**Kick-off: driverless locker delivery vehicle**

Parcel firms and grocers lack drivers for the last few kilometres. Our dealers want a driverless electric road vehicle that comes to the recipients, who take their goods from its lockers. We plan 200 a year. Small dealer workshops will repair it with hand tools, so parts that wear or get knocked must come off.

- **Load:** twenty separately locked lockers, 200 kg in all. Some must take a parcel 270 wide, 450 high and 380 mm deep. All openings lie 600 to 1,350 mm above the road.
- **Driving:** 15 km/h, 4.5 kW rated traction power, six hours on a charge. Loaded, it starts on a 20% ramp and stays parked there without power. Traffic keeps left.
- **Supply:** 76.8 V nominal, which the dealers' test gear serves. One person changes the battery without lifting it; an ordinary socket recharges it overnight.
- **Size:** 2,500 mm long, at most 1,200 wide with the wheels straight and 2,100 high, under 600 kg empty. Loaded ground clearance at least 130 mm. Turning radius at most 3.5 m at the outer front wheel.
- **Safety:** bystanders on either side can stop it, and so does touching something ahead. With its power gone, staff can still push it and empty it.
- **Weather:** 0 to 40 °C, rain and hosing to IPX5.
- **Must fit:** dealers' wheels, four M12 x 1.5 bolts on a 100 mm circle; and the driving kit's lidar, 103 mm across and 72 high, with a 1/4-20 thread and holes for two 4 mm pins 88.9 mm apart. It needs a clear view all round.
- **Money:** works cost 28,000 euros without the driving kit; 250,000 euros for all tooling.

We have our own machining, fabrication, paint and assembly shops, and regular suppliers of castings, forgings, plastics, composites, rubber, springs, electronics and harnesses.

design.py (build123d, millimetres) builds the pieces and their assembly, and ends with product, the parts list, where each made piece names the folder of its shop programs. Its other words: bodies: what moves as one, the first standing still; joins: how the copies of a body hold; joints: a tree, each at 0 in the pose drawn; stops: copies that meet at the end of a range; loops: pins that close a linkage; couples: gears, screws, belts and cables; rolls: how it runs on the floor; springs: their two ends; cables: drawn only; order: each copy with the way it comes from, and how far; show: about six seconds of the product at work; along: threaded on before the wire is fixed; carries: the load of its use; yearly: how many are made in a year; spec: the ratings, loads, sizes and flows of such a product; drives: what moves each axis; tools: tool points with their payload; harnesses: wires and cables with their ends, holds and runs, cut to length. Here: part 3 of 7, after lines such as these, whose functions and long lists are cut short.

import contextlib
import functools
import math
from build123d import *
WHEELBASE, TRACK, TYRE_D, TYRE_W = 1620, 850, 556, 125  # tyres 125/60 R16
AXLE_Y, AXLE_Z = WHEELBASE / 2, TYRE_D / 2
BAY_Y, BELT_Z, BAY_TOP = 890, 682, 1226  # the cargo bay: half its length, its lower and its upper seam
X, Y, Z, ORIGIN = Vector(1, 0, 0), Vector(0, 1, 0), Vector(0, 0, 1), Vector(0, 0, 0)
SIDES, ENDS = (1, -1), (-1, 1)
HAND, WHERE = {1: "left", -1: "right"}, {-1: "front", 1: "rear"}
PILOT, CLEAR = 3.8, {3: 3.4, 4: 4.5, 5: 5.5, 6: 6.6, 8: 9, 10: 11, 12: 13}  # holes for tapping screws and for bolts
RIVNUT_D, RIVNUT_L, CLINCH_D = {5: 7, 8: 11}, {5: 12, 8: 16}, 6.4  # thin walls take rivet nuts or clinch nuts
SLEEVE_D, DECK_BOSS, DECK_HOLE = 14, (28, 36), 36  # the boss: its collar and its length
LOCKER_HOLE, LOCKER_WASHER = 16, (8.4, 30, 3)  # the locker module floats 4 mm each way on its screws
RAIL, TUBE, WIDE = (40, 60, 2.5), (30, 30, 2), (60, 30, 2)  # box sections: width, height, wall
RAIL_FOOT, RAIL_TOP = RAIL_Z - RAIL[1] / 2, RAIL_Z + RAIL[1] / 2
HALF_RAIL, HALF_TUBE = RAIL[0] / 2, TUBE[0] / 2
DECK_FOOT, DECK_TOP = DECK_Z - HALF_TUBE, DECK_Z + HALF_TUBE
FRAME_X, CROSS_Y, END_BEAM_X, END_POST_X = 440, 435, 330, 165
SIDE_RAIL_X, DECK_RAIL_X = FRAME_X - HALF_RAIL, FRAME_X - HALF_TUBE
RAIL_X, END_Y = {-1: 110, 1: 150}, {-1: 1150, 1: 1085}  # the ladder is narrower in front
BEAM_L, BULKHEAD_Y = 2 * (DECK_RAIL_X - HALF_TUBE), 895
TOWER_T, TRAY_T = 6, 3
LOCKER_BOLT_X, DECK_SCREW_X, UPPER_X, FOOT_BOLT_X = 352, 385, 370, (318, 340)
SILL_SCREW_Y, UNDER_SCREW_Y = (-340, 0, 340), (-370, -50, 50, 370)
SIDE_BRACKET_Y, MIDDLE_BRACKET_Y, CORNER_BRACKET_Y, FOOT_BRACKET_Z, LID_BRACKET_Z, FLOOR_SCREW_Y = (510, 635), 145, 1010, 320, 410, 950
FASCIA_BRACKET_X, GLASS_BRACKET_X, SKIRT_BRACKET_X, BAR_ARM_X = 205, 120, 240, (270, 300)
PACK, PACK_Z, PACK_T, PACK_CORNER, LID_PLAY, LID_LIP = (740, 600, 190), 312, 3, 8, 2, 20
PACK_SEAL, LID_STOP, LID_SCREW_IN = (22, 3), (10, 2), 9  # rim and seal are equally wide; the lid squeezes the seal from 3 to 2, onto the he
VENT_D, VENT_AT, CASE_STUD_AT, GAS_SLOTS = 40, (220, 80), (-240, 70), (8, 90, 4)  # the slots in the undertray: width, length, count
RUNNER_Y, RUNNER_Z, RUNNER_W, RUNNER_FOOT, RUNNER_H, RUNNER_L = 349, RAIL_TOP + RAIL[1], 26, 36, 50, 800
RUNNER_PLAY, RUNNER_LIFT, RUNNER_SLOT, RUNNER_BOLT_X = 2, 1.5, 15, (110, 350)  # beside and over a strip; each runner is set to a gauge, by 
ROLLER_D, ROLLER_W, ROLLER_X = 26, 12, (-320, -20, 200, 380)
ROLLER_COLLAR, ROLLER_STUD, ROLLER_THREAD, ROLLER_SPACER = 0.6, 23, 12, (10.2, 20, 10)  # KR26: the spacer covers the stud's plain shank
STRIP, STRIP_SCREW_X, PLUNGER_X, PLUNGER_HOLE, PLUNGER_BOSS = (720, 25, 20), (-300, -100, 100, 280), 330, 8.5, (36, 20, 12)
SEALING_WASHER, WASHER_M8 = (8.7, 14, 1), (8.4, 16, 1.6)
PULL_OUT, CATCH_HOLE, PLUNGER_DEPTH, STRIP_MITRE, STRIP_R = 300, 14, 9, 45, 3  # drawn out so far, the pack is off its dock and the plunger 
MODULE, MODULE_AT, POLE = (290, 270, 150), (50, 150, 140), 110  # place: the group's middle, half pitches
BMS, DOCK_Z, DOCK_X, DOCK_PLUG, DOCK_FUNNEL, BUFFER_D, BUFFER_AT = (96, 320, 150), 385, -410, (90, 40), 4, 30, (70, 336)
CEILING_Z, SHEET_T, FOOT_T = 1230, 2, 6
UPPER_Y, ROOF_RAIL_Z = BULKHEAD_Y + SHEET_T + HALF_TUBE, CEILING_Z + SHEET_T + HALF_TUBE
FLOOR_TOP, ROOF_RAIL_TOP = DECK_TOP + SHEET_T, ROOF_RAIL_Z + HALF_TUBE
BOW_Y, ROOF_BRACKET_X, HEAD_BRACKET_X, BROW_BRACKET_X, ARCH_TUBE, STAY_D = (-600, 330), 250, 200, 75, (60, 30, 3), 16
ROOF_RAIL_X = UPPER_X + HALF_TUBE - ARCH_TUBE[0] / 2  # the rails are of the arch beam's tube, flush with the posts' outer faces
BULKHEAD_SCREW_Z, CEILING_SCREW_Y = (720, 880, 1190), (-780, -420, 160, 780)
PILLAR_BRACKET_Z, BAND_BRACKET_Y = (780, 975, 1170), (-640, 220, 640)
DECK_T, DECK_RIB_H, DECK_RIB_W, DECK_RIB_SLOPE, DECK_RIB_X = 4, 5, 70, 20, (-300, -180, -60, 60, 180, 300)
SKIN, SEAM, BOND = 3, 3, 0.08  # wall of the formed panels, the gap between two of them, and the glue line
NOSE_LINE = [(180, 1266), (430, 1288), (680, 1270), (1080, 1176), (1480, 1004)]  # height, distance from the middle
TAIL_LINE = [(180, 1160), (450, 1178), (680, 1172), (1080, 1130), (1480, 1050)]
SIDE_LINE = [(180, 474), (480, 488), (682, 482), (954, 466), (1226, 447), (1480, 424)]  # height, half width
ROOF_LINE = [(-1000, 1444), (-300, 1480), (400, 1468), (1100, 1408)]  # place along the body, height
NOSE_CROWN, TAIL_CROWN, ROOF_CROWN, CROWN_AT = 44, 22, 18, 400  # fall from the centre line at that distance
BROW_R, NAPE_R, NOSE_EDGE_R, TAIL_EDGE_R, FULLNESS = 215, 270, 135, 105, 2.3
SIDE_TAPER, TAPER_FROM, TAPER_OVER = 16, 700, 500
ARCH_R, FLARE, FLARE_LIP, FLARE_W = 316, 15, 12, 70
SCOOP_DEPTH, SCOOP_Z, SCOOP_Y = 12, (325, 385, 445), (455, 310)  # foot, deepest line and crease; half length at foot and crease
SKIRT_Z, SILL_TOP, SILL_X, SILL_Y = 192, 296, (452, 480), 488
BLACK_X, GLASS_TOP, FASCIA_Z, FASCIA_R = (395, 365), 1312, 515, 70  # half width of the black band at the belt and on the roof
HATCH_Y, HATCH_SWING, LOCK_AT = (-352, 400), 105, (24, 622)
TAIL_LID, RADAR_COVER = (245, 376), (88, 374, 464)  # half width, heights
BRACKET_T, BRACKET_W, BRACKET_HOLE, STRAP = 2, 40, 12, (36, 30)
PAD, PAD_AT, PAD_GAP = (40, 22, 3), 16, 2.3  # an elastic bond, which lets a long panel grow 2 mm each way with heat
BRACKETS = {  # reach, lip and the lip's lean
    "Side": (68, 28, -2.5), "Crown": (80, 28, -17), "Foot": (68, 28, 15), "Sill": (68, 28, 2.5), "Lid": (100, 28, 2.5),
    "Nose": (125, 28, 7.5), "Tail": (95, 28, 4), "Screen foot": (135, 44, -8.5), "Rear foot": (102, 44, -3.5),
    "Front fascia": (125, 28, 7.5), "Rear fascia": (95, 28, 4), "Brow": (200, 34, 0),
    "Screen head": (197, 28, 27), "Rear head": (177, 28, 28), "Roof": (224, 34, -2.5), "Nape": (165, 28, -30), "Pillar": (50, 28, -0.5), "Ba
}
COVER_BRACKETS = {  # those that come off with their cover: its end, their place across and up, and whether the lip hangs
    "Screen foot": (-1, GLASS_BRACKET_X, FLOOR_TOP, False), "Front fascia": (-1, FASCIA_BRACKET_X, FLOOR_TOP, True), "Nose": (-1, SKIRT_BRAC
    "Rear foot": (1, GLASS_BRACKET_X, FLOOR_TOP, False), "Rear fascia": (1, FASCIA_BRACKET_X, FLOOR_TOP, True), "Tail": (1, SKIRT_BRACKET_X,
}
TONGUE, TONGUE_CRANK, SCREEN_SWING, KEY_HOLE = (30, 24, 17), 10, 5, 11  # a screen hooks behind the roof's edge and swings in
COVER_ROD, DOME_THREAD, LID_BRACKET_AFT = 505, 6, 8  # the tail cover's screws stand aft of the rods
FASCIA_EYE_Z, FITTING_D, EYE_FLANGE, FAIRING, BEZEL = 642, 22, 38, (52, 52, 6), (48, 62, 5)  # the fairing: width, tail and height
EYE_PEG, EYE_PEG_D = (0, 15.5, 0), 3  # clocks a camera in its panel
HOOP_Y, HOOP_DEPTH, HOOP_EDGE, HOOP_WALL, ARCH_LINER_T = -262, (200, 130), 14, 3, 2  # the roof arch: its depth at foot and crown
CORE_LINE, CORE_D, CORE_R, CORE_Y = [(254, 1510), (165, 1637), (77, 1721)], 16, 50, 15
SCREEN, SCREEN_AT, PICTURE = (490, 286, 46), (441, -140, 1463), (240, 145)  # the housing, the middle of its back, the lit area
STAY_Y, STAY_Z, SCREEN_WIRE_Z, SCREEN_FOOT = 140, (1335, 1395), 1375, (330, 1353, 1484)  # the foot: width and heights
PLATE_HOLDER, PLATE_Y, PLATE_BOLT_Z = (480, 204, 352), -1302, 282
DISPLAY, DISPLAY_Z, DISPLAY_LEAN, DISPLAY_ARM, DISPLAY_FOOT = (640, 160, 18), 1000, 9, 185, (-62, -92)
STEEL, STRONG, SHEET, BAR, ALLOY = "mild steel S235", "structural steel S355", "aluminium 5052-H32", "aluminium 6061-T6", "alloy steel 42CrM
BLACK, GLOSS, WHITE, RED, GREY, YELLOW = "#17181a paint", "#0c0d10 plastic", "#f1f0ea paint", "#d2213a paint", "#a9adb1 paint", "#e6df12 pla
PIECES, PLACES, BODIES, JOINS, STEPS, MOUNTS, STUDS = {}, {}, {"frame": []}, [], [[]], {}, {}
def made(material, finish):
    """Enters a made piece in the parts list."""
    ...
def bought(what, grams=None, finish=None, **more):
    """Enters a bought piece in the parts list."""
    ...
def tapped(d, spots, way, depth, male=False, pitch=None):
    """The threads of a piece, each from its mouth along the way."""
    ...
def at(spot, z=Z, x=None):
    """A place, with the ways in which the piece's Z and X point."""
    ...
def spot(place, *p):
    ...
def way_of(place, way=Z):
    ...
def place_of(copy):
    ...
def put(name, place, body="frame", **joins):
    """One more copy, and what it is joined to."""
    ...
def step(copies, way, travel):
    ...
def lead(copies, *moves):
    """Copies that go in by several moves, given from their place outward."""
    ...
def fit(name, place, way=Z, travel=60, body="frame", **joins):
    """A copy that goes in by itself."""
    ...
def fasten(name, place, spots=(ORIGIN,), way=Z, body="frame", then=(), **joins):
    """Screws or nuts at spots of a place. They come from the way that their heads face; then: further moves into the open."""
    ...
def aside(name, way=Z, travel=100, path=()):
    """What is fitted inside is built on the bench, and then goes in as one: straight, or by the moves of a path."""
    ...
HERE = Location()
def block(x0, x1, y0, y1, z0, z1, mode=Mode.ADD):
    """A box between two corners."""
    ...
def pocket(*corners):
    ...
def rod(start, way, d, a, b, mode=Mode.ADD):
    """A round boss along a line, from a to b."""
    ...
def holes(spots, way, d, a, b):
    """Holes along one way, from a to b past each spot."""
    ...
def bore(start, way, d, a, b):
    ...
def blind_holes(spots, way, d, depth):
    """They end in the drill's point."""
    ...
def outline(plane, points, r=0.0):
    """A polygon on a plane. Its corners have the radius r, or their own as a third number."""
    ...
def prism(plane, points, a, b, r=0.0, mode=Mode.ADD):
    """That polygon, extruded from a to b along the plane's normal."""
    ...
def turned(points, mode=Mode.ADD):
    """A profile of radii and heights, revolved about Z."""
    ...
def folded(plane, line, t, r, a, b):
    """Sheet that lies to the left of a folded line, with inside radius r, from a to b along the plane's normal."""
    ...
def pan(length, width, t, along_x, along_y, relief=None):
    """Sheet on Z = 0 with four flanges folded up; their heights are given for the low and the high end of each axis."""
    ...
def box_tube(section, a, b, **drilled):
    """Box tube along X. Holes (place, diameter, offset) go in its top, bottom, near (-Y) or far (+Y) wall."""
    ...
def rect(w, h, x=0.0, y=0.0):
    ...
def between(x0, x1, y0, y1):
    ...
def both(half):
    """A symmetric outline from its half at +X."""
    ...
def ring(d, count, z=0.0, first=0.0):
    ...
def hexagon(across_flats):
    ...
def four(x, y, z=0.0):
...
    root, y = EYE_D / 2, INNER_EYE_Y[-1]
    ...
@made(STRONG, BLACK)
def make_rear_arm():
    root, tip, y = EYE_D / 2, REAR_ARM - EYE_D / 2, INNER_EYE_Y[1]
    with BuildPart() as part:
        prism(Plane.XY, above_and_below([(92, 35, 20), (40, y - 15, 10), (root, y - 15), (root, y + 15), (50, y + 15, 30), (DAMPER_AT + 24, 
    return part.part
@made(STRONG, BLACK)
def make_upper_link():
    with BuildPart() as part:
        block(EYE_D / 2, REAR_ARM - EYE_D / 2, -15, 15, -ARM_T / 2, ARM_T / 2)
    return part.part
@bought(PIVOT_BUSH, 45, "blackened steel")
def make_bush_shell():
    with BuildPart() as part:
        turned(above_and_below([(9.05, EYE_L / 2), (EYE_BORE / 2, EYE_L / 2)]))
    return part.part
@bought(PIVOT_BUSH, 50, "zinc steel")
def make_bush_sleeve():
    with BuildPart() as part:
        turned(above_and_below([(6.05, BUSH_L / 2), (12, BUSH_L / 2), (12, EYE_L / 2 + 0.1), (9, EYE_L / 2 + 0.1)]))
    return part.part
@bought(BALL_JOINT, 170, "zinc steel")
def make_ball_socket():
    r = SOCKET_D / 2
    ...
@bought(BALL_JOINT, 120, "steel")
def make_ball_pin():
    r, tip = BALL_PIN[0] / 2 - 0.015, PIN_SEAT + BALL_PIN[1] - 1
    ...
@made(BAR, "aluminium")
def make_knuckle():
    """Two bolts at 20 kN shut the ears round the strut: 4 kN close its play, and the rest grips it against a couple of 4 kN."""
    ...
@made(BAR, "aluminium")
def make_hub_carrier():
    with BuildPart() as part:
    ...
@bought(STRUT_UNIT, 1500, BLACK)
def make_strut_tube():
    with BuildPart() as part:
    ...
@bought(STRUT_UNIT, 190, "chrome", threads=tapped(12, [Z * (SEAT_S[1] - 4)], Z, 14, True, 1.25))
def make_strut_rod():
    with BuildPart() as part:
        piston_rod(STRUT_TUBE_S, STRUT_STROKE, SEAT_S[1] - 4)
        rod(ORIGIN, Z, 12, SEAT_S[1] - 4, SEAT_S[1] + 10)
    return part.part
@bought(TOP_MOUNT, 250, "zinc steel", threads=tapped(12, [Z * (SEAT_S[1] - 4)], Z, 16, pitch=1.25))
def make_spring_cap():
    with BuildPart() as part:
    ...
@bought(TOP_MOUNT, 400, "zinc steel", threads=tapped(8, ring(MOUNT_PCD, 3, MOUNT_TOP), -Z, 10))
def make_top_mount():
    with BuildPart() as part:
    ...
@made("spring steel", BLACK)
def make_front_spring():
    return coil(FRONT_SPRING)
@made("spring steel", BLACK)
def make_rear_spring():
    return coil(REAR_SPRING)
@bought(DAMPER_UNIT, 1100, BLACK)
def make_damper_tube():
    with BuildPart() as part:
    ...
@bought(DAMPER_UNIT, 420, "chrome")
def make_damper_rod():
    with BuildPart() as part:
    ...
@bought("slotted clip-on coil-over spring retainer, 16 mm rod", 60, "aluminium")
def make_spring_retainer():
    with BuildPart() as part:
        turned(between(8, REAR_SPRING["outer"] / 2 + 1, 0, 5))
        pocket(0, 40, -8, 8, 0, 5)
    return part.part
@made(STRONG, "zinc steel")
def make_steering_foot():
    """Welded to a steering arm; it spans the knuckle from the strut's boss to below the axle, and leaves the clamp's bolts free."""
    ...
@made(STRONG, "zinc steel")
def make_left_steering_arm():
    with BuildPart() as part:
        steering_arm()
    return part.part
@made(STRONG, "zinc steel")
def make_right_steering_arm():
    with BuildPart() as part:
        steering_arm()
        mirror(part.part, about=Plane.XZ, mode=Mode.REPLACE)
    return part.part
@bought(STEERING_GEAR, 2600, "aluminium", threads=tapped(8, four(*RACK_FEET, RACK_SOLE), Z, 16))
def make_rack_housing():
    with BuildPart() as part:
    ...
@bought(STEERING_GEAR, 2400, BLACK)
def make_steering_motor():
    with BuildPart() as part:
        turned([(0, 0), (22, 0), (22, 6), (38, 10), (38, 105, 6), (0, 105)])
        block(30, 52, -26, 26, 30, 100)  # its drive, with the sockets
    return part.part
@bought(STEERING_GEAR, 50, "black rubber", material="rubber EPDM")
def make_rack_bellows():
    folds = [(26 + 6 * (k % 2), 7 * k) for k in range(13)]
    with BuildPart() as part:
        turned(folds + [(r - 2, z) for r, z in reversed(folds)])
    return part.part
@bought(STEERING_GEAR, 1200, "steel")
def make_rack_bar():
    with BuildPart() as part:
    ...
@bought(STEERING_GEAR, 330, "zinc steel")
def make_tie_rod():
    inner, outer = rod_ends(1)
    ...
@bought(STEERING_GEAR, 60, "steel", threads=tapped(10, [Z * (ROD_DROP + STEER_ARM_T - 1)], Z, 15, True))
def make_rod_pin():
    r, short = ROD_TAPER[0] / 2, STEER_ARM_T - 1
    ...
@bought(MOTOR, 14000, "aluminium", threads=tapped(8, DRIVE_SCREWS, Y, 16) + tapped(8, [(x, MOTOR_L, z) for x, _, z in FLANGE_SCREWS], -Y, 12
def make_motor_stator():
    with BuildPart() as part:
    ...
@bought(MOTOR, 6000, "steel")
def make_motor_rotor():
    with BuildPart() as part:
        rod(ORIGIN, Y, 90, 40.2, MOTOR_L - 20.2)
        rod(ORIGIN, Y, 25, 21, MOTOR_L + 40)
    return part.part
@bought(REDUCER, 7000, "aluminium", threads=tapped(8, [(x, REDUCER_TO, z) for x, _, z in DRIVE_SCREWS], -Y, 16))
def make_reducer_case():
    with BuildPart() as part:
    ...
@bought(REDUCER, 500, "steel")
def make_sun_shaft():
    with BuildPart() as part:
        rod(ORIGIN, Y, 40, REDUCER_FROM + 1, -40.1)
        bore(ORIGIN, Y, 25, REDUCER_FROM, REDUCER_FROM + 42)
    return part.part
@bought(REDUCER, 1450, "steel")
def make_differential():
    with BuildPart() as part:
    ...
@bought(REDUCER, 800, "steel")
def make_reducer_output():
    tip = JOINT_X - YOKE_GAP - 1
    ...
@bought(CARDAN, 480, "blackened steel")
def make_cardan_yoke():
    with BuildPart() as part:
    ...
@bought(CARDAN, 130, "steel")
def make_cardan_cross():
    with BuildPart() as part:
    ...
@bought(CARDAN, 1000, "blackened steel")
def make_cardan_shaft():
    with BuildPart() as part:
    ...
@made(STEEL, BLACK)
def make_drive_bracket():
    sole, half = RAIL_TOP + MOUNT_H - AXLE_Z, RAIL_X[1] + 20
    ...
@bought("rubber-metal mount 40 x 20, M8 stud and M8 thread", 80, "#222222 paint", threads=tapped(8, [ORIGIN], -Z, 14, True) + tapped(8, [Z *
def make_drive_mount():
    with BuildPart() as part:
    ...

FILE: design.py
for name in ("Front hub", "Rear hub"):
    PIECES[name]["threads"] = HUB_THREADS

# ================================================================ the body's surface
def through(line, t):
    """The smooth curve through a body line's points."""
    return sum(v * math.prod((t - b) / (a - b) for b, _ in line if b != a) for a, v in line)


def ease(t):
    t = min(max(t, 0), 1)
    return t * t * t * (10 - 15 * t + 6 * t * t)


def blend(a, b, r):
    """Two faces that meet in a full round of size r."""
    return (max(a + r, 0) ** FULLNESS + max(b + r, 0) ** FULLNESS) ** (1 / FULLNESS) + min(max(a, b) + r, 0) - r


def flank(y, z):
    """Half width of the side, with the wheel arch flares and the scoop above the sill."""
    flare = FLARE * ease((ARCH_R + FLARE_LIP + FLARE_W - math.hypot(abs(y) - AXLE_Y, z - AXLE_Z)) / FLARE_W)
    foot, deep, crease = SCOOP_Z
    length = SCOOP_Y[0] + (SCOOP_Y[1] - SCOOP_Y[0]) * (z - foot) / (crease - foot)
    scoop = SCOOP_DEPTH * ease((z - foot) / (deep - foot)) * ease((crease - z) / (crease - deep)) * ease((length - abs(y)) / FLARE_W + 0.3)
    return through(SIDE_LINE, z) - SIDE_TAPER * (max(abs(y) - TAPER_FROM, 0) / TAPER_OVER) ** 3 + flare - scoop


def hull(x, y, z):
    """How far a point lies outside the body."""
    across = (x / CROWN_AT) ** 2
    line, crown, r = (NOSE_LINE, NOSE_CROWN, BROW_R) if y < 0 else (TAIL_LINE, TAIL_CROWN, NAPE_R)
    band = blend(abs(y) - through(line, z) + crown * across, z - through(ROOF_LINE, y) + ROOF_CROWN * across, r)
    return blend(band, abs(x) - flank(y, z), NOSE_EDGE_R + (TAIL_EDGE_R - NOSE_EDGE_R) * ease(0.5 + y / WHEELBASE))


def slope(p):
    x, y, z = p
    return Vector(hull(x + 0.5, y, z) - hull(x - 0.5, y, z), hull(x, y + 0.5, z) - hull(x, y - 0.5, z), hull(x, y, z + 0.5) - hull(x, y, z - 0.5))


def meet(start, way, depth=0.0):
    """Where a line from inside meets the skin, at that depth under its outer face."""
    start, way, t, level = tuple(start), tuple(Vector(way).normalized()), 0, 0
    point = lambda t: [s + w * t for s, w in zip(start, way)]
    while (here := hull(*point(t))) < -10:
        t -= 0.95 * here
    for count in range(5):
        level = -depth * slope(point(t)).length if count == 2 and depth else level
        here = hull(*point(t))
        t -= (here - level) * 0.1 / (hull(*point(t + 0.1)) - here)
    return Vector(*point(t))


def on_skin(start, way, depth=0.0):
    """The place on the skin there: Z points outward and X is level."""
    point = meet(start, way, depth)
    return at(point, slope(point), Z.cross(slope(point)))


def on_side(side, where, depth=0.0):
    return on_skin((side * 300, *where), X * side, depth)


def on_end(end, x, z, depth=0.0):
    return on_skin((x, end * BAY_Y, z), Y * end, depth)


def on_roof(x, y):
    return meet((x, y, BAY_TOP), Z)


def section(lines, depth):
    """A flat section: the skin where the lines meet it, closed through their starts."""
    points = [meet(start, way, depth) for start, way in lines]
    back = [Vector(lines[-1][0]), Vector(lines[0][0])]
    back = back[:1] if (back[0] - back[1]).length < 1 else back
    return Wire([Edge.make_spline(points, parameters=list(range(len(points)))), *Wire.make_polygon([points[-1], *back, points[0]], close=False).edges()])


def fan(centre, first, second, a, b, count):
    return [(centre, first * cos(t) + second * sin(t)) for t in spaced(a, b, count)]


@functools.cache
def buck(part, end=-1, depth=0.0):
    """A part of the body as a solid, lofted through its sections."""
    rows = {
        "bumper": lambda: [fan((0, end * (AXLE_Y - 10), z), X, Y * end, 6, 174, 61) for z in spaced(SKIRT_Z - 20, BELT_Z + 20, 19)],
        "side": lambda: [[((300, y, z), X) for y in spaced(-BAY_Y - 30, BAY_Y + 30, 71)] for z in spaced(SILL_TOP - 40, BELT_Z + 40, 24)],
        "wing": lambda: [[((300, y, z), X) for y in spaced(-BAY_Y - 30, HATCH_Y[0] + 30, 24)] for z in spaced(SILL_TOP - 40, BELT_Z + 40, 24)],
        "screen": lambda: [fan((0, end * 600, z), X, Y * end, 40, 140, 21) for z in spaced(TAIL_LID[1] - 40, GLASS_TOP + 36, 19)],
        "pillar": lambda: [fan((250, end * (BAY_Y - 60), 640 + 560 * t), X, Y * (end * cos(82 * t**3)) + Z * sin(82 * t**3), -4, 80, 15) for t in spaced(0, 1, 25)],
        "band": lambda: [fan((250, y, BAY_TOP - 20), X, Z, 0, 72, 13) for y in spaced(-BAY_Y - 20, BAY_Y + 20, 27)],
        "roof": lambda: [[((x, BAY_Y * t, 1150), (0, sin(70 * t**5), cos(70 * t**5))) for t in (sin(a) / sin(63) for a in spaced(-63, 63, 41))] for x in spaced(-380, 380, 17)],
    }[part]()
    return Solid.make_loft([section(lines, depth) for lines in rows])


def skin(part, end=-1, depth=0.0, wall=SKIN):
    """Keeps of what has been drawn only the body's skin."""
    add(buck(part, end, depth), mode=Mode.INTERSECT)
    add(buck(part, end, depth + wall), mode=Mode.SUBTRACT)


def pierce(places, d=FITTING_D + 0.2):
    """Holes square to the skin."""
    add([Solid.make_cylinder(d / 2, 24, Plane(place).offset(-14)) for place in places], mode=Mode.SUBTRACT)


def pierce_eyes(places):
    """For a camera's stem and its peg."""
    pierce(places)
    pierce([place * Pos(EYE_PEG) for place in places], EYE_PEG_D + 0.2)


# ================================================================ brackets: screwed to the frame, bonded to a panel
# Those of the white body are bonded in a jig on the bench and screwed from below, so that each panel comes off again.
def lip_of(kind):
    """The middle of a bracket's lip, with Z toward the panel."""
    lean = BRACKETS[kind][2]
    return at((PAD_AT * tan(lean), 0, PAD_AT), (cos(lean), 0, -sin(lean)), Y)


def bracket(kind):
    reach, lip, lean = BRACKETS[kind]
    with BuildPart() as part:
        folded(Plane.XZ, [(-reach, 0), (0, 0), (lip * tan(lean), lip)], BRACKET_T, BRACKET_T, -BRACKET_W / 2, BRACKET_W / 2)
        if kind in ("Pillar", "Band"):
            bore(X * (BRACKET_HOLE - reach), Z, PILOT, 0, BRACKET_T)
            if kind == "Pillar":
                bore(lip_of(kind).position, -way_of(lip_of(kind)), PILOT, 0, BRACKET_T)
        elif kind in COVER_BRACKETS:
            point, place = cover_bracket(kind, 1)
            bore(spot(place.inverse(), point), Z, CLINCH_D, -BRACKET_T, BRACKET_T)
        else:
            prism(Plane.XY, between(8 - reach, 36 - reach, -2.6, 2.6), 0, BRACKET_T, 2.6, Mode.SUBTRACT)  # sets the panel's gaps
    return part.part


def bracket_place(kind, point, normal, toward, hangs=False, glue=BOND):
    """A bracket on the face at point, with its lip against the skin; the lip stands off that face, or hangs past it."""
    _, lip, lean = BRACKETS[kind]
    root, up = Vector(point) + normal * (BRACKET_T * hangs), -normal if hangs else normal
    for _ in range(4):
        toward = slope(meet(root + up * (lip / 2), toward))
        toward = (toward - up * toward.dot(up)).normalized()
    corners = [root + up * h + toward * (h * tan(lean)) + up.cross(toward) * (s * BRACKET_W / 2) for h in (2 * BRACKET_T, lip / 2, lip) for s in (-1, 0, 1)]
    return at(root + toward * min((meet(c, toward, SKIN + glue) - c).length for c in corners), up, toward)


def cover_bracket(kind, side):
    """Where its screw comes up to it, and its place."""
    end, x, z, hangs = COVER_BRACKETS[kind]
    point = Vector(side * x, end * END_Y[end], z)
    return point, bracket_place(kind, point, Z, Y * end, hangs)


def bond_cover_brackets(kind, panel):
    for side in SIDES:
        point, place = cover_bracket(kind, side)
        with aside(f"{HAND[side]} {kind.lower()} bracket", -way_of(place, X), 60):
            fit("Clinch nut", Pos(point + Z * BRACKET_T), Z, 10, press=fit(f"{kind} bracket", place, glue=panel))


@bought(f"ROD M5x{COVER_ROD}", finish="stainless steel")
def make_cover_rod():
    with BuildPart() as part:
        turned([(0, 0), (2.5, 0), (2.5, 0.6 - COVER_ROD), (1.9, -COVER_ROD), (0, -COVER_ROD)])
    return part.part


@bought("DIN1587 M5", finish="stainless steel")
def make_dome_nut():
    with BuildPart() as part:
        prism(Plane.XY, hexagon(8), 0, 4)
        turned([(0, 4), (3.8, 4), (3.8, 10, 3.7), (0, 10)])
        bore(ORIGIN, Z, 5, 0, DOME_THREAD)
    return part.part


@bought("rubber grommet for an 11 mm hole, gripping 5 mm", 1, "black rubber", material="rubber EPDM")
def make_rod_grommet():
    r, t = KEY_HOLE / 2, RAIL[2]
    with BuildPart() as part:
        turned([(2.4, -t - 2), (r, -t - 2), (r + 0.7, -t), (r, -t), (r, 0), (r + 2, 0), (r + 2, 2), (2.4, 2)])
    return part.part


def screw_cover(kind):
    """From under the end beam, with the vehicle on the road. Screens and fascias have long draw bolts: a rod with a dome nut locked on.
    Ten turns of an 8 mm spanner free the cover, and a grommet keeps the bolt up in its holes."""
    end, x, z, _ = COVER_BRACKETS[kind]
    if z == RAIL_TOP:
        return fasten("Button screw M5x10", HERE, pairs([x], end * END_Y[end], RAIL_TOP - RAIL[2]), -Z, then=[Z * -RAIL[1]])
    for side in SIDES:
        head = at((side * x, end * END_Y[end], RAIL_FOOT), -Z)
        with aside(f"{HAND[side]} {kind.lower()} bolt", -Z, COVER_ROD):
            fit("Dome nut", head, -Z, 20, glue=fit("Cover rod", head * Pos(0, 0, DOME_THREAD - 0.5)))


def fit_bracket(kind, point, normal, toward, hangs=False, glue=BOND):
    copy = fit(f"{kind} bracket", bracket_place(kind, point, normal, toward, hangs, glue), toward, 70)
    fasten("Panel screw", HERE, [Vector(point) + normal * BRACKET_T], normal, then=[normal * 40, toward * 250])
    return copy


def under_rail(side, y, kind="Side"):
    """A fixing: its bracket, the point and the normal of the frame's face, the way to the panel, and whether the lip hangs past that face."""
    return kind, Vector(side * DECK_RAIL_X, y, DECK_FOOT), -Z, X * side, True


def wing_fixings(side, end):
    foot = "Foot", Vector(side * DECK_RAIL_X, end * (CROSS_Y - HALF_TUBE), FOOT_BRACKET_Z), Y * -end, X * side, True
    return [foot, *(under_rail(side, end * y) for y in SIDE_BRACKET_Y), under_rail(side, end * AXLE_Y, "Crown")]


def bond_fixings(fixings, panel):
    for kind, *where in fixings:
        place = bracket_place(kind, *where, PAD_GAP)
        lip = place * lip_of(kind)
        fit(f"{kind} bracket", place, -way_of(lip), glue=fit("Bond pad", lip, -way_of(lip), glue=panel))


def screw_fixings(fixings):
    """A crown bracket waits for the wheel liner's screw."""
    for kind, point, normal, toward, _ in fixings:
        if kind != "Crown":
            inward = [normal * 20] * (kind == "Lid") + [toward * -60] * (abs(point.Y) < CROSS_Y or kind == "Lid")
            fasten("Button screw M5x12" if kind == "Sill" else "Panel screw", HERE, [point + normal * BRACKET_T], normal, then=[*inward, Z * (RAIL_FOOT - 30 - point.Z)])


@bought("acrylic foam bonding pad 40 x 22 x 3, adhesive on both faces", 2, "black foam", material="foam")
def make_bond_pad():
    with BuildPart() as part:
        prism(Plane.XY, rect(*PAD[:2]), 0, PAD[2], 2)
    return part.part


@made("galvanised steel DX51D", "zinc steel")
def make_side_bracket():
    return bracket("Side")


@made("galvanised steel DX51D", "zinc steel")
def make_crown_bracket():
    return bracket("Crown")


@made("galvanised steel DX51D", "zinc steel")
def make_foot_bracket():
    return bracket("Foot")


@made("galvanised steel DX51D", "zinc steel")
def make_sill_bracket():
    return bracket("Sill")


@made("galvanised steel DX51D", "zinc steel")
def make_lid_bracket():
    return bracket("Lid")


@made("galvanised steel DX51D", "zinc steel")
def make_nose_bracket():
    return bracket("Nose")


@made("galvanised steel DX51D", "zinc steel")
def make_tail_bracket():
    return bracket("Tail")


@made("galvanised steel DX51D", "zinc steel")
def make_screen_foot_bracket():
    return bracket("Screen foot")


@made("galvanised steel DX51D", "zinc steel")
def make_rear_foot_bracket():
    return bracket("Rear foot")


@made("galvanised steel DX51D", "zinc steel")
def make_front_fascia_bracket():
    return bracket("Front fascia")


@made("galvanised steel DX51D", "zinc steel")
def make_rear_fascia_bracket():
    return bracket("Rear fascia")


@made("galvanised steel DX51D", "zinc steel")
def make_brow_bracket():
    return bracket("Brow")


@made("galvanised steel DX51D", "zinc steel")
def make_screen_head_bracket():
    return bracket("Screen head")


@made("galvanised steel DX51D", "zinc steel")
def make_rear_head_bracket():
    return bracket("Rear head")


@made("galvanised steel DX51D", "zinc steel")
def make_roof_bracket():
    return bracket("Roof")


@made("galvanised steel DX51D", "zinc steel")
def make_nape_bracket():
    return bracket("Nape")


@made("galvanised steel DX51D", "zinc steel")
def make_pillar_bracket():
    return bracket("Pillar")


@made("galvanised steel DX51D", "zinc steel")
def make_band_bracket():
    return bracket("Band")


# ================================================================ battery drawer: four modules in series, 76.8 V, 13 kWh
# The 108 kg pack runs on rollers, by a pull of 30 N once its plug is free. At the plunger's second catch its weight still lies between
# them; it goes further only onto the changing trolley, whose rails reach over the open hatch to the runners.
PLUNGER = "spring index plunger M12, 8 mm hardened pin"
MODULE_SPOTS = [(MODULE_AT[0] + x, y, PACK_T) for x, y, _ in four(*MODULE_AT[1:])]
POLE_Z, BUSBAR_T, BUSBAR_L = MODULE[2] + 6, 3, (2 * (MODULE_AT[1] - POLE), 2 * MODULE_AT[2])
BMS_X = PACK_T + 4 + (BMS[0] - PACK[0]) / 2
BMS_POLES = [(MODULE_AT[0] - MODULE_AT[1] - POLE - BUSBAR_L[0] - BMS_X, s * MODULE_AT[2], POLE_Z) for s in ENDS]
STRIP_TOP, RUNNER_WEB = RUNNER_Z + TRAY_T + RUNNER_H, PACK[1] / 2 + STRIP[1] + RUNNER_PLAY
STRIP_Z, ROLLER_Z, BUFFER_L = STRIP_TOP - STRIP[2] / 2, STRIP_TOP - STRIP[2] - ROLLER_D / 2, -DOCK_X - PACK[0] / 2
RIM_TOP, HANDLE_AT, STRIP_Y, PLUNGER_Y = PACK[2] + PACK_T, (60, 110), (PACK[1] + STRIP[1]) / 2, RUNNER_WEB - TRAY_T - PLUNGER_BOSS[1] / 2
LID_SCREWS = [(x, s * (PACK[1] / 2 - LID_SCREW_IN), 0) for s in ENDS for x in spaced(-345, 345, 7)] + [(s * (PACK[0] / 2 - LID_SCREW_IN), y, 0) for s in SIDES for y in spaced(-220, 220, 5)]
PLUNGER_AT = Vector(PLUNGER_X, PLUNGER_Y, STRIP_TOP + RUNNER_LIFT + TRAY_T + PLUNGER_BOSS[2])
DOCK_SCREWS = [(0, y, DOCK_Z - RAIL_TOP + z) for y, z, _ in four(68, 18)]
BUFFERS = [(0, s * BUFFER_AT[0], BUFFER_AT[1] - RAIL_TOP) for s in ENDS]
DOCK_STUD = Vector(0, 40, 35)


@made(STEEL, "zinc steel")
def make_runner():
    """Holed alike from both ends, so that it serves on either side of the pack. It is bolted to the coated frame through slots."""
    web, top = RUNNER_WEB + TRAY_T, RUNNER_H + RUNNER_LIFT + 2 * TRAY_T
    with BuildPart() as part:
        folded(Plane.YZ, [(web + RUNNER_FOOT, TRAY_T), (web, TRAY_T), (web, top), (web - RUNNER_W, top)], TRAY_T, TRAY_T, -RUNNER_L / 2, RUNNER_L / 2)
        holes(pairs([PLUNGER_X], PLUNGER_Y, top), -Z, PLUNGER_HOLE, 0, TRAY_T)
        holes(pairs(ROLLER_X, RUNNER_WEB, ROLLER_Z - RUNNER_Z), Y, 10, 0, TRAY_T)
        with BuildSketch():
            with Locations(*pairs(RUNNER_BOLT_X, RUNNER_Y)):
                SlotOverall(RUNNER_SLOT, CLEAR[8], rotation=90)
        extrude(amount=TRAY_T, mode=Mode.SUBTRACT)
    return part.part


@bought("sealed stud track roller KR26, M10 x 1, stainless", 60, "stainless steel", threads=tapped(10, [Z * (ROLLER_THREAD - ROLLER_STUD)], -Z, ROLLER_THREAD, True, 1))
def make_track_roller():
    near, far, r = ROLLER_COLLAR, ROLLER_COLLAR + ROLLER_W, ROLLER_D / 2
    with BuildPart() as part:
        turned([(0, -ROLLER_STUD), (4.5, -ROLLER_STUD), (5, 0.5 - ROLLER_STUD), (5, 0), (9, 0), (9, near), (r, near, 0.5), (r, far, 0.5), (9, far), (9, far + near), (0, far + near)])
        prism(Plane.XY, hexagon(5), far - 4, far + near, mode=Mode.SUBTRACT)
    return part.part


@bought("steel spacer 10.2 x 20 x 10", 18, "zinc steel")
def make_roller_spacer():
    return washer(*ROLLER_SPACER)


@bought("all-metal lock nut M10 x 1", 11, "zinc steel", threads=tapped(10, [ORIGIN], Z, 8.4, pitch=1))
def make_roller_nut():
    with BuildPart() as part:
        prism(Plane.XY, hexagon(16), 0, 8.4)
        bore(ORIGIN, Z, 10, 0, 8.4)
    return part.part


@bought("rubber-metal buffer 30 x 40, M8 stud", 50, "#222222 paint", threads=tapped(8, [ORIGIN], -Z, 14, True))
def make_dock_buffer():
    with BuildPart() as part:
        turned([(0, -14), (4, -14), (4, 0), (BUFFER_D / 2, 0), (BUFFER_D / 2, BUFFER_L, 3), (0, BUFFER_L)])
    return part.part


@made(STEEL, "zinc steel")
def make_plunger_boss():
    with BuildPart() as part:
        prism(Plane.XY, rect(*PLUNGER_BOSS[:2]), -PLUNGER_BOSS[2], 0)
        bore(ORIGIN, -Z, 12, 0, PLUNGER_BOSS[2])
    return part.part


@made(STEEL, BLACK)
def make_dock_plate():
    with BuildPart() as part:
        folded(Plane.XY, [(-26, -100), (0, -100), (0, 100), (-26, 100)], TRAY_T, TRAY_T, 0, DOCK_Z - RAIL_TOP + 40)
        holes(DOCK_SCREWS, -X, RIVNUT_D[5], 0, TRAY_T)
        holes(BUFFERS, -X, RIVNUT_D[8], 0, TRAY_T)
        bore(DOCK_STUD, -X, 6, 0, TRAY_T)
    return part.part


@bought("sealed blind-mate battery receptacle, 2 x 150 A, a leading earth contact and 4 signal pins, floating 3 mm each way on its flange, with leads", 350, "black plastic")
def make_battery_dock():
    with BuildPart() as part:
        prism(Plane.YZ, rect(152, 56, 0, DOCK_Z - RAIL_TOP), 0, 3, 6)
        prism(Plane.YZ, rect(112, 56, 0, DOCK_Z - RAIL_TOP), 3, 32, 6)
        prism(Plane.YZ, rect(DOCK_PLUG[0] + 1, DOCK_PLUG[1] + 1, 0, DOCK_Z - RAIL_TOP), 12, 32, 4, Mode.SUBTRACT)
        mouth = lambda x, grow: outline(Plane.YZ.offset(x), rect(DOCK_PLUG[0] + 1 + 2 * grow, DOCK_PLUG[1] + 1 + 2 * grow, 0, DOCK_Z - RAIL_TOP), 4 + grow)
        loft([mouth(32 - 1.5 * DOCK_FUNNEL, 0), mouth(32, DOCK_FUNNEL)], mode=Mode.SUBTRACT)
        holes(DOCK_SCREWS, X, 5.2, 0, 3)
    return part.part


@made(SHEET, GREY)
def make_battery_case():
    with BuildPart() as part:
        pan(*PACK[:2], PACK_T, (PACK[2], PACK[2]), (PACK[2], PACK[2]), PACK_CORNER)
        holes([(x, 0, STRIP_Z - PACK_Z) for x in STRIP_SCREW_X], Y, CLEAR[8], -PACK[1], PACK[1])
        for (y, z), d in ((VENT_AT, VENT_D + 0.4), (CASE_STUD_AT, 6)):
            bore((0, y, z), -X, d, 0, PACK[0])
        holes([(0, s * HANDLE_AT[0], HANDLE_AT[1]) for s in ENDS], X, CLEAR[6], 0, PACK[0])
        prism(Plane.YZ, rect(DOCK_PLUG[0] + 1, DOCK_PLUG[1] + 1, 0, DOCK_Z - PACK_Z), -PACK[0], 0, 4, Mode.SUBTRACT)
    return part.part


@made(BAR, GREY)
def make_battery_corner():
    with BuildPart() as part:
        prism(Plane.XY, rect(PACK_CORNER, PACK_CORNER), 0, PACK[2])
    return part.part


def pack_frame(t, hole):
    length, width, wide = *PACK[:2], PACK_SEAL[0]
    with BuildPart() as part:
        with BuildSketch():
            RectangleRounded(length, width, 2)
            RectangleRounded(length - 2 * wide, width - 2 * wide, 4, mode=Mode.SUBTRACT)
        extrude(amount=t)
        holes(LID_SCREWS, Z, hole, 0, t)
    return part.part


@made(SHEET, GREY)
def make_battery_rim():
    return pack_frame(PACK_T, RIVNUT_D[5])


@made("foam", "black foam")
def make_battery_gasket():
    return pack_frame(PACK_SEAL[1], LID_STOP[0] + 0.5)


@bought("sealed closed-end rivet nut M5 with 10 x 2 spacer head, steel", 3, "zinc steel", threads=tapped(5, [Z * LID_STOP[1]], -Z, RIVNUT_L[5]))
def make_lid_nut():
    (head, high), r, length = LID_STOP, RIVNUT_D[5] / 2, RIVNUT_L[5]
    with BuildPart() as part:
        turned([(0, -length), (r - 1, -length), (r, 1 - length), (r, 0), (head / 2, 0), (head / 2, high), (0, high)])
        bore(Z * high, -Z, 5, 0, length)
    return part.part


@bought("two-stage battery vent M40 x 1.5 with O-ring: IP67 breather membrane, and a relief valve that opens at 5 kPa", 45, "black plastic", threads=tapped(VENT_D, [ORIGIN], -Z, 12, True, 1.5))
def make_battery_vent():
    r = VENT_D / 2
    with BuildPart() as part:
        turned([(r - 3, -12), (r, -12), (r, 0), (r + 6, 0), (r + 6, 16, 2), (0, 16), (0, 13), (r - 3, 13)])
        for way in ring(2, 8):
            bore(Z * 8, Vector(way), 8, r - 5, VENT_D)
    return part.part


@bought("lock nut M40 x 1.5", 10, "black plastic", threads=tapped(VENT_D, [ORIGIN], Z, 7, pitch=1.5))
def make_vent_nut():
    with BuildPart() as part:
        prism(Plane.XY, hexagon(50), 0, 7)
        bore(ORIGIN, Z, VENT_D, 0, 7)
    return part.part


@made(SHEET, GREY)
def make_battery_lid():
    over = 2 * (SHEET_T + LID_PLAY)
    with BuildPart() as part:
        pan(PACK[0] + over, PACK[1] + over, SHEET_T, (LID_LIP, LID_LIP), (LID_LIP, LID_LIP))
        holes(LID_SCREWS, Z, CLEAR[6], 0, SHEET_T)
    return part.part


@made(STRONG, "zinc steel")
def make_slide_strip():
    """Rides on the rollers, which its mitred end climbs. At 8 g sideways the plunger bears on it with 160 MPa."""
    x, y, z = (size / 2 for size in STRIP)
    with BuildPart() as part:
        prism(Plane.XZ, [(z * tan(STRIP_MITRE) - x, -z), (x, -z), (x, z), (-z * tan(STRIP_MITRE) - x, z)], -y, y)
        prism(Plane.YZ, rect(*STRIP[1:]), -2 * x, x, STRIP_R, Mode.INTERSECT)
        holes([X * place for place in STRIP_SCREW_X], Y, 8, -y, y)
        blind_holes([(place, PLUNGER_Y - STRIP_Y, z) for place in (PLUNGER_X + (CATCH_HOLE - PLUNGER_HOLE) / 2, PLUNGER_X - PULL_OUT)], -Z, CATCH_HOLE, PLUNGER_DEPTH)  # wide, for the pack's play
    return part.part


@bought("bonded sealing washer M8, 8.7 x 14 x 1, steel with NBR lip", 0.7, "zinc steel")
def make_sealing_washer():
    return washer(*SEALING_WASHER)


@bought("LiFePO4 battery module 6S, 19.2 V 170 Ah, with cell taps and thermistor", 21500, "#2c5f9e plastic", threads=tapped(8, pairs([POLE], 0, POLE_Z), -Z, 15))
def make_battery_module():
    with BuildPart() as part:
        prism(Plane.XY, rect(*MODULE[:2]), 0, MODULE[2], 6)
        for k in range(-2, 3):
            pocket(-POLE + 20, POLE - 20, k * MODULE[1] / 6 - 1, k * MODULE[1] / 6 + 1, MODULE[2] - 2, MODULE[2])
        for pole, d in zip(pairs([POLE], 0, 0), (22, 28)):  # minus, and the larger plus
            rod(pole, Z, d, MODULE[2], POLE_Z)
            bore(pole, Z, 8, POLE_Z - 15, POLE_Z)
    return part.part


@bought("battery management and protection unit 24S 150 A, with 150 A fuse, contactor, insulation monitor, earth lead and blind-mate plug; woken by key or charger", 2200, "black plastic", threads=tapped(8, BMS_POLES, -Z, 15))
def make_battery_manager():
    with BuildPart() as part:
        prism(Plane.XY, rect(*BMS[:2]), 0, BMS[2], 6)
        prism(Plane.YZ, rect(*DOCK_PLUG, 0, DOCK_Z - PACK_Z - PACK_T), DOCK_X + 14 - BMS_X, 0, 4)
        chamfer(part.edges().group_by(Axis.X)[0], 2)
        for pole in BMS_POLES:
            rod(pole, -Z, 24, 0, 6)
        holes(BMS_POLES, -Z, 8, 0, 15)
    return part.part


def busbar(length):
    with BuildPart() as part:
        prism(Plane.XY, rect(length + 26, 26), 0, BUSBAR_T, 6)
        holes(pairs([length / 2], 0, 0), Z, CLEAR[8], 0, BUSBAR_T)
    return part.part


@made("copper", "tin")
def make_short_busbar():
    return busbar(BUSBAR_L[0])


@made("copper", "tin")
def make_long_busbar():
    return busbar(BUSBAR_L[1])


@bought("bow handle 120 mm, M6", 90, "black plastic", threads=tapped(6, pairs([HANDLE_AT[0]], 0, 0), Z, 14))
def make_battery_handle():
    with BuildPart() as part:
        folded(Plane.XZ, both([(HANDLE_AT[0] + 7, 0), (HANDLE_AT[0] + 7, 44)]), 14, 8, -9, 9)
        holes(pairs([HANDLE_AT[0]], 0, 0), Z, 6, 0, 14)
    return part.part


@bought(PLUNGER, 25, "stainless steel", threads=tapped(12, [ORIGIN], -Z, PLUNGER_BOSS[2], True))
def make_plunger_body():
    with BuildPart() as part:
        rod(ORIGIN, Z, 12, -PLUNGER_BOSS[2], 0)
        prism(Plane.XY, hexagon(14), 0, 20)
        bore(ORIGIN, Z, 8.1, -PLUNGER_BOSS[2], 20)
    return part.part


@bought(PLUNGER, 15, "red plastic")
def make_plunger_pin():
    tip = -PLUNGER_BOSS[2] - TRAY_T - 9
    with BuildPart() as part:
        turned([(0, tip), (3, tip), (4, tip + 1), (4, 20), (7, 20), (7, 28), (10, 30), (10, 35), (0, 36)])
    return part.part


def fit_earth_stud(sheet, face, body="frame"):
    """Pressed through a masked patch of 3 mm sheet; its nut leaves room for a ring terminal on that face."""
    STUDS[sheet] = fit("Earth stud", face * Pos(0, 0, -TRAY_T), -way_of(face), 20, body, press=sheet)
    fasten("Nut M6", face, [Z], body=body)


def fit_drawer():
    plate = Pos(DOCK_X, 0, RAIL_TOP)
    fasten("Rivet nut M5", plate, DOCK_SCREWS, X, crimp="Dock plate-1")
    fasten("Rivet nut M8", plate, BUFFERS, X, crimp="Dock plate-1")
    fit("Battery dock", plate, X)
    fasten("Button screw M5x12", plate * Pos(3, 0, 0), DOCK_SCREWS, X)
    fasten("Dock buffer", plate, BUFFERS, X)
    fit_earth_stud("Dock plate-1", plate * at(DOCK_STUD, X))
    for end in ENDS:
        with aside(f"{WHERE[end]} runner", Z, 420):
            runner = fit("Runner", at((0, 0, RUNNER_Z), Z, X * end))
            if end > 0:
                fit("Plunger boss", Pos(PLUNGER_AT), weld=runner)
            for name, out, way in (("Track roller", 0, -end), ("Roller spacer", TRAY_T, end), ("Roller nut", TRAY_T + ROLLER_SPACER[2], end)):
                fasten(name, HERE, [(x, end * (RUNNER_WEB + out), ROLLER_Z) for x in ROLLER_X], Y * way)
        for name, z in (("Washer M8", TRAY_T), ("Cap screw M8x20", TRAY_T + WASHER_M8[2])):
            fasten(name, HERE, pairs(RUNNER_BOLT_X, end * RUNNER_Y, RUNNER_Z + z))


def build_battery():
    pack, body = Pos(0, 0, PACK_Z), "battery"
    with aside("battery", X, 900):
        case = fit("Battery case", pack, body=body)
        step([put("Battery corner", pack * Pos(p), body, weld=case) for p in four(*[(size - PACK_CORNER) / 2 for size in PACK[:2]])], Z, 220)
        rim = fit("Battery rim", pack * Pos(0, 0, PACK[2]), body=body, weld=case)
        fasten("Lid nut", pack * Pos(0, 0, RIM_TOP), LID_SCREWS, body=body, crimp=rim)
        fit_earth_stud(case, pack * at((PACK_T - PACK[0] / 2, *CASE_STUD_AT), X), body)  # stud, handle and plug are bedded in sealant
        vent = pack * at((-PACK[0] / 2, *VENT_AT), -X)  # away from the kerb, over the undertray's slots
        fit("Battery vent", vent, -X, body=body)
        fasten("Vent nut", vent, [Z * -PACK_T], -Z, body)
        for end in ENDS:
            strip = fit("Slide strip", at((0, end * STRIP_Y, STRIP_Z)), Y * end, body=body)
            for name, inset in (("Sealing washer", PACK_T), ("Button screw M8x20", PACK_T + SEALING_WASHER[2])):
                fasten(name, HERE, [(x, end * (PACK[1] / 2 - inset), STRIP_Z) for x in STRIP_SCREW_X], Y * -end, body, then=[Y * (-40 * end), Z * 220])
        handle = pack * at((PACK[0] / 2, 0, HANDLE_AT[1]), X)
        fit("Battery handle", handle, X, body=body)
        fasten("Cap screw M6x16", handle, pairs([HANDLE_AT[0]], 0, -PACK_T), -Z, body, then=[X * -40, Z * 220])
        lead([put("Battery manager", pack * Pos(BMS_X, 0, PACK_T), body, glue=case)], X * 50, Z * 220)
        for x, y, z in MODULE_SPOTS:  # the rear row is turned round, so that each busbar joins a plus to a minus
            fit("Battery module", pack * at((x, y, z), Z, X * math.copysign(1, -y)), Z, 220, body, glue=case)  # bedded in heat-conducting adhesive
        level, (middle, half, across) = pack * Pos(0, 0, PACK_T + POLE_Z), MODULE_AT
        bars = [("Short busbar", level * Pos(x, s * across), 0) for x in (middle, middle - 2 * half) for s in ENDS] + [("Long busbar", level * Pos(middle + half + POLE, 0) * Rot(0, 0, 90), 1)]
        for name, place, k in bars:
            fit(name, place, body=body)
            fasten("Cap screw M8x16", place, pairs([BUSBAR_L[k] / 2], 0, BUSBAR_T), body=body)
        with aside("battery lid"):
            lid = fit("Battery lid", pack * at(Z * (RIM_TOP + LID_STOP[1] + SHEET_T), -Z), body=body)
            fit("Battery gasket", place_of(lid) * Pos(0, 0, SHEET_T), -Z, body=body, glue=lid)
        fasten("Button screw M5x12", place_of(lid), LID_SCREWS, -Z, body)
    plunger = Pos(PLUNGER_AT)
    unit = step([put("Plunger body", plunger), put("Plunger pin", plunger, "battery pin")], Z, 30)
    joint("battery pin", "slide", "frame", "battery pin", plunger.position, Z, [0, 9], holds_by=unit)
    joint("battery", "slide", "frame", body, (0, 0, STRIP_Z), X, [0, 900], comes_out=True, after={"hatch lock": 90, "hatch": HATCH_SWING, "battery pin": 9}, holds_by=[unit[1], strip])
    stops("battery", [0], case, "Dock buffer-1")


# ================================================================ deck, upper frame, bulkheads and liners
UPPER_FOOT, UPPER_L, BOWS = DECK_TOP + FOOT_T, 2 * ROOF_RAIL_X - ARCH_TUBE[0], {}
LOCKER_BOLTS = [p for y in (CROSS_Y, DAMPER_Y) for p in four(LOCKER_BOLT_X, y)]
DECK_SCREWS = four(DECK_SCREW_X, 2 * BULKHEAD_Y - UPPER_Y)
CEILING_SCREWS = [(side * ROOF_RAIL_X, y, 0) for side in SIDES for y in CEILING_SCREW_Y] + [(0, y, 0) for y in (*BOW_Y, HOOP_Y)]
BULKHEAD_SCREWS = [(side * UPPER_X, 0, z) for side in SIDES for z in BULKHEAD_SCREW_Z]
LINER_R, LINER_T, LINER_X, LINER_ARC = AXLE_Y - CROSS_Y - HALF_TUBE, 3, (360, 464), (-3, 132)
FLOOR_WAYS, GROMMET = ((30, 1000), (110, 1000), (190, 1000), (270, 1000)), 30  # cable holes


def pillar_brackets(end):
    return [bracket_place("Pillar", (side * 400, end * (BULKHEAD_Y + SHEET_T), z), Y * end, X * side) for side in SIDES for z in PILLAR_BRACKET_Z]


def band_brackets():
    return [bracket_place("Band", (side * 400, y, CEILING_Z + SHEET_T), Z, X * side, glue=PAD_GAP) for side in SIDES for y in BAND_BRACKET_Y]


def bracket_hole(place, z=0):
    return spot(place, BRACKET_HOLE - BRACKETS["Pillar"][0], 0, z)


def deck_ribs(depth, wider=0, mode=Mode.ADD):
    """One half of the deck as a solid, up to that depth under its face."""
    spans = list(zip((0, *BEAM_Y), BEAM_Y))
    base, shift = DECK_T - depth, depth * tan(DECK_RIB_SLOPE / 2)
    rib = lambda x, a, b, z, inset: outline(Plane.XY.offset(z), rect(DECK_RIB_W - 2 * inset, b - a - 60 - 2 * inset, x, (a + b) / 2), 30 - inset).outer_wire()
    prism(Plane.XY, rect(BEAM_L - 6 + 2 * wider, BULKHEAD_Y - 2 + 2 * wider, 0, BULKHEAD_Y / 2), -10, base, mode=mode)
    add([Solid.make_loft([rib(x, a, b, base, shift), rib(x, a, b, base + DECK_RIB_H, shift + DECK_RIB_H / tan(DECK_RIB_SLOPE))], True) for x in DECK_RIB_X for a, b in spans], mode=mode)


@made("ABS", "black plastic")
def make_deck():
    with BuildPart() as part:
        deck_ribs(0)
        deck_ribs(DECK_T, mode=Mode.SUBTRACT)
        holes(LOCKER_BOLTS, Z, DECK_HOLE, 0, DECK_T)
        holes(DECK_SCREWS, Z, 5.5, 0, DECK_T)
    return part.part


@made(BAR, "aluminium")
def make_locker_skid():
    with BuildPart() as part:
        block(-LOCKER_BOLT_X - 20, LOCKER_BOLT_X + 20, -20, 20, 0, BELT_Z - DECK_TOP - DECK_T)
        holes(pairs([LOCKER_BOLT_X], 0, 0), Z, LOCKER_HOLE, 0, 20)
    return part.part


def floor(end):
    near, far = UPPER_Y + HALF_TUBE + 3, END_Y[end] + HALF_TUBE
    with BuildPart() as part:
        prism(Plane.XY, both([(FRAME_X, end * near, 3), (FRAME_X, end * far, 30)]), 0, SHEET_T)
        holes(pairs([FASCIA_BRACKET_X, GLASS_BRACKET_X], end * END_Y[end], 0), Z, 8, 0, SHEET_T)
        holes([(side * DECK_RAIL_X, end * y, 0) for side in SIDES for y in (CORNER_BRACKET_Y, FLOOR_SCREW_Y)], Z, 5.5, 0, SHEET_T)
        holes([(x, end * y, 0) for x, y in FLOOR_WAYS], Z, GROMMET, 0, SHEET_T)
        unit_holes(f"{WHERE[end].title()} floor", Pos(0, 0, DECK_TOP))
        if end < 0:
            (size, _, _), _, place = UNITS["Fan"]
            bore(place.position - Z * FLOOR_TOP, Z, size - 8, 0, SHEET_T)
    return part.part


@made(SHEET, "aluminium")
def make_front_floor():
    return floor(-1)


@made(SHEET, "aluminium")
def make_rear_floor():
    return floor(1)

def grommet(d, t):
    with BuildPart() as part:
        turned([(d / 2 - 2, -2), (d / 2, -2), (d / 2 + 0.7, 0), (d / 2, 0), (d / 2, t), (d / 2 + 2, t), (d / 2 + 2, t + 2), (d / 2 - 2, t + 2)])
    return part.part


@bought("open rubber grommet for a 30 mm hole", 3, "black rubber", material="rubber EPDM")
def make_grommet():
    return grommet(GROMMET, SHEET_T)


@made("aluminium 6063-T6", "aluminium")
def make_upper_post():
    with BuildPart() as part:
        box_tube(TUBE, 0, CEILING_Z + SHEET_T - UPPER_FOOT, top=[(z - UPPER_FOOT, PILOT) for z in BULKHEAD_SCREW_Z])
    return part.part


@made(SHEET, "aluminium")
def make_post_foot():
    with BuildPart() as part:
        prism(Plane.XY, between(FOOT_BOLT_X[0] - 14, UPPER_X + HALF_TUBE + 6, -HALF_TUBE, HALF_TUBE), 0, FOOT_T, 2)
        holes([X * x for x in FOOT_BOLT_X], Z, CLEAR[8], 0, FOOT_T)
    return part.part


@made("aluminium 6063-T6", "aluminium")
def make_roof_rail():
    with BuildPart() as part:
        box_tube(ARCH_TUBE, -UPPER_Y - HALF_TUBE, UPPER_Y + HALF_TUBE, bottom=[(y, PILOT) for y in CEILING_SCREW_Y])
    return part.part


@made("aluminium 6063-T6", "aluminium")
def make_roof_bow():
    with BuildPart() as part:
        box_tube(TUBE, -UPPER_L / 2, UPPER_L / 2, top=pairs([HEAD_BRACKET_X], PILOT), bottom=[(0, PILOT)], far=pairs([ROOF_BRACKET_X, BROW_BRACKET_X], PILOT))
    return part.part


@made("aluminium 6063-T6", "aluminium")
def make_arch_beam():
    row = [(x, SLEEVE_D, y) for x, y, _ in four(CORE_LINE[0][0], CORE_Y)]
    with BuildPart() as part:
        box_tube(ARCH_TUBE, -UPPER_L / 2, UPPER_L / 2, top=row, bottom=row + [(0, PILOT)])
    return part.part


@made(BAR, "aluminium")
def make_arch_sleeve():
    """Welded through the box tube, so that a bolt clamps solid metal."""
    with BuildPart() as part:
        turned(between(CLEAR[8] / 2, SLEEVE_D / 2, -ARCH_TUBE[1], 0))
    return part.part


@made("aluminium 6063-T6", "aluminium")
def make_screen_post():
    with BuildPart() as part:
        box_tube(TUBE, 0, STAY_Z[1] + 11 - ROOF_RAIL_TOP)
    return part.part


def stay(length):
    with BuildPart() as part:
        rod(ORIGIN, Z, STAY_D, 0, length)
        bore(ORIGIN, Z, 6, length - 16, length)
    return part.part


@made(BAR, "aluminium")
def make_screen_stay():
    return stay(SCREEN_AT[0] - UPPER_X - HALF_TUBE)


@made(STEEL, BLACK)
def make_plate_stay():
    return stay(-PLATE_Y - SHEET_T - END_Y[-1] - HALF_TUBE)


def bulkhead(end):
    with BuildPart() as part:
        prism(Plane.XZ, both([(round(through(SIDE_LINE, z)) - 8, z) for z in (DECK_TOP, SIDE_LINE[3][0], CEILING_Z)]), 0, -end * SHEET_T, 3)
        holes(BULKHEAD_SCREWS + [(p.X, 0, p.Z) for p in map(bracket_hole, pillar_brackets(end))], Y, 5.5, -SHEET_T, SHEET_T)
        holes([(side * DISPLAY_SCREWS[0][0], 0, DISPLAY_Z + z) for side in SIDES for z in DISPLAY_FOOT], Y, 5.5, -SHEET_T, SHEET_T)
        holes([(p.X, 0, p.Z) for p in (spot(controller_place(end), q) for q in CONTROLLER_HOLES)], Y, STANDOFF_D, -SHEET_T, SHEET_T)
        prism(Plane.XZ, rect(36, 44, 0, CEILING_Z), -SHEET_T, SHEET_T, 8, Mode.SUBTRACT)  # for the lockers' cable, or their release
    return part.part


@made(SHEET, GREY)
def make_front_bulkhead():
    return bulkhead(-1)


@made(SHEET, GREY)
def make_rear_bulkhead():
    return bulkhead(1)


@made(SHEET, GREY)
def make_ceiling():
    with BuildPart() as part:
        prism(Plane.XY, rect(2 * SIDE_LINE[4][1] - 16, 2 * BULKHEAD_Y), 0, SHEET_T, 3)
        holes(CEILING_SCREWS + [(p.X, p.Y, 0) for p in map(bracket_hole, band_brackets())], Z, 5.5, 0, SHEET_T)
        unit_holes("Ceiling", Pos(0, 0, CEILING_Z))
        for side in SIDES:
            prism(Plane.XY, rect(24, 54, side * CORE_LINE[0][0], HOOP_Y), 0, SHEET_T, 12, Mode.SUBTRACT)
    return part.part


@made("PP", "black plastic")
def make_wheel_liner():
    half, offset = (LINER_X[1] - LINER_X[0]) / 2, DECK_RAIL_X - sum(LINER_X) / 2
    with BuildPart() as part:
        revolve(Rot(0, 0, LINER_ARC[0]) * outline(Plane.XZ, between(LINER_R - LINER_T, LINER_R, -half, half)), Axis.Z, LINER_ARC[1] - LINER_ARC[0])
        for way in (X, Y):
            holes([Z * offset, Z * -offset], way, 5.5, LINER_R - 2 * LINER_T, LINER_R)
    return part.part


@made("PP", "black plastic")
def make_undertray():
    with BuildPart() as part:
        prism(Plane.XY, between(-398, 398, 2, CROSS_Y + HALF_RAIL), 0, LINER_T, 10)
        holes([(side * RAIL_X[1], y, 0) for side in SIDES for y in UNDER_SCREW_Y[2:]], Z, 5.5, 0, LINER_T)
        with BuildSketch():
            with Locations(*[(2 * k * GAS_SLOTS[0] - PACK[0] / 2 - 10, VENT_AT[0]) for k in range(GAS_SLOTS[2])]):
                SlotOverall(GAS_SLOTS[1], GAS_SLOTS[0], rotation=90)
        extrude(amount=LINER_T, mode=Mode.SUBTRACT)
    return part.part


def build_upper_frame():
    """Gives the brackets and pads that the pillars and side bands are bonded to."""
    for end in ENDS:
        sheet = fit(f"{WHERE[end].title()} floor", Pos(0, 0, DECK_TOP))
        fasten("Panel screw", HERE, pairs([DECK_RAIL_X], end * FLOOR_SCREW_Y, DECK_TOP + SHEET_T))
        fasten("Grommet", HERE, [(x, end * y, DECK_TOP) for x, y in FLOOR_WAYS], snap=sheet)
    with aside("upper frame"):
        BOWS[HOOP_Y] = beam = fit("Arch beam", Pos(0, HOOP_Y, ROOF_RAIL_Z))
        step([put("Arch sleeve", Pos(0, HOOP_Y, 0) * Pos(p), weld=beam) for p in four(CORE_LINE[0][0], CORE_Y, ROOF_RAIL_TOP)], Z, 40)
        rails = [fit("Roof rail", at((side * ROOF_RAIL_X, 0, ROOF_RAIL_Z), Z, Y), X * side, weld=beam) for side in SIDES]
        for y in (-UPPER_Y, *BOW_Y, UPPER_Y):
            BOWS[y] = fit("Roof bow", at((0, y, ROOF_RAIL_Z), Z, X * math.copysign(1, y)), weld=rails)
        for side, rail in zip(SIDES, rails):
            for end in ENDS:
                post = fit("Upper post", at((side * UPPER_X, end * UPPER_Y, UPPER_FOOT), Y * -end, Z), -Z, weld=rail)
                fit("Post foot", at((0, end * UPPER_Y, DECK_TOP), Z, X * side), -Z, weld=post)
        for end in ENDS:
            y = SCREEN_AT[1] + end * STAY_Y
            post = fit("Screen post", at((UPPER_X, y, ROOF_RAIL_TOP), Y, Z), weld=rails[0])
            step([put("Screen stay", at((UPPER_X + HALF_TUBE, y, z), X), weld=post) for z in STAY_Z], X, 60)
    brackets = {}
    for end in ENDS:
        wall = Pos(0, end * BULKHEAD_Y, 0)
        fasten("Cap screw M8x20", HERE, pairs(FOOT_BOLT_X, end * UPPER_Y, UPPER_FOOT))
        with aside(f"{WHERE[end]} bulkhead", path=[Y * (-100 * end), X * 1000]):
            fit_board("Controller board", controller_place(end), CONTROLLER_HOLES, fit(f"{WHERE[end].title()} bulkhead", wall))
        fasten("Wafer screw", wall, BULKHEAD_SCREWS, Y * -end)  # the locker module passes their heads by 3.8 at each end
        for place in pillar_brackets(end):
            brackets.setdefault((end, place.position.X > 0), []).append(fit("Pillar bracket", place, Y * end))
            fasten("Wafer screw", HERE, [bracket_hole(place, -SHEET_T)], Y * -end)
    fit("Ceiling", Pos(0, 0, CEILING_Z), X, 900)
    fasten("Wafer screw", Pos(0, 0, CEILING_Z), CEILING_SCREWS, -Z)
    for place in band_brackets():
        strip, lip = fit("Band bracket", place), place * lip_of("Band")
        fasten("Wafer screw", HERE, [bracket_hole(place, -SHEET_T)], -Z)
        brackets.setdefault((0, place.position.X > 0), []).append(fit("Bond pad", lip, way_of(lip), glue=strip))
    return brackets


def fit_deck():
    lead([put("Deck", at(Z * DECK_TOP, Z, X * end)) for end in ENDS], Z * 10, X * 1000)
    fasten("Panel screw", Pos(0, 0, DECK_TOP + DECK_T), DECK_SCREWS)
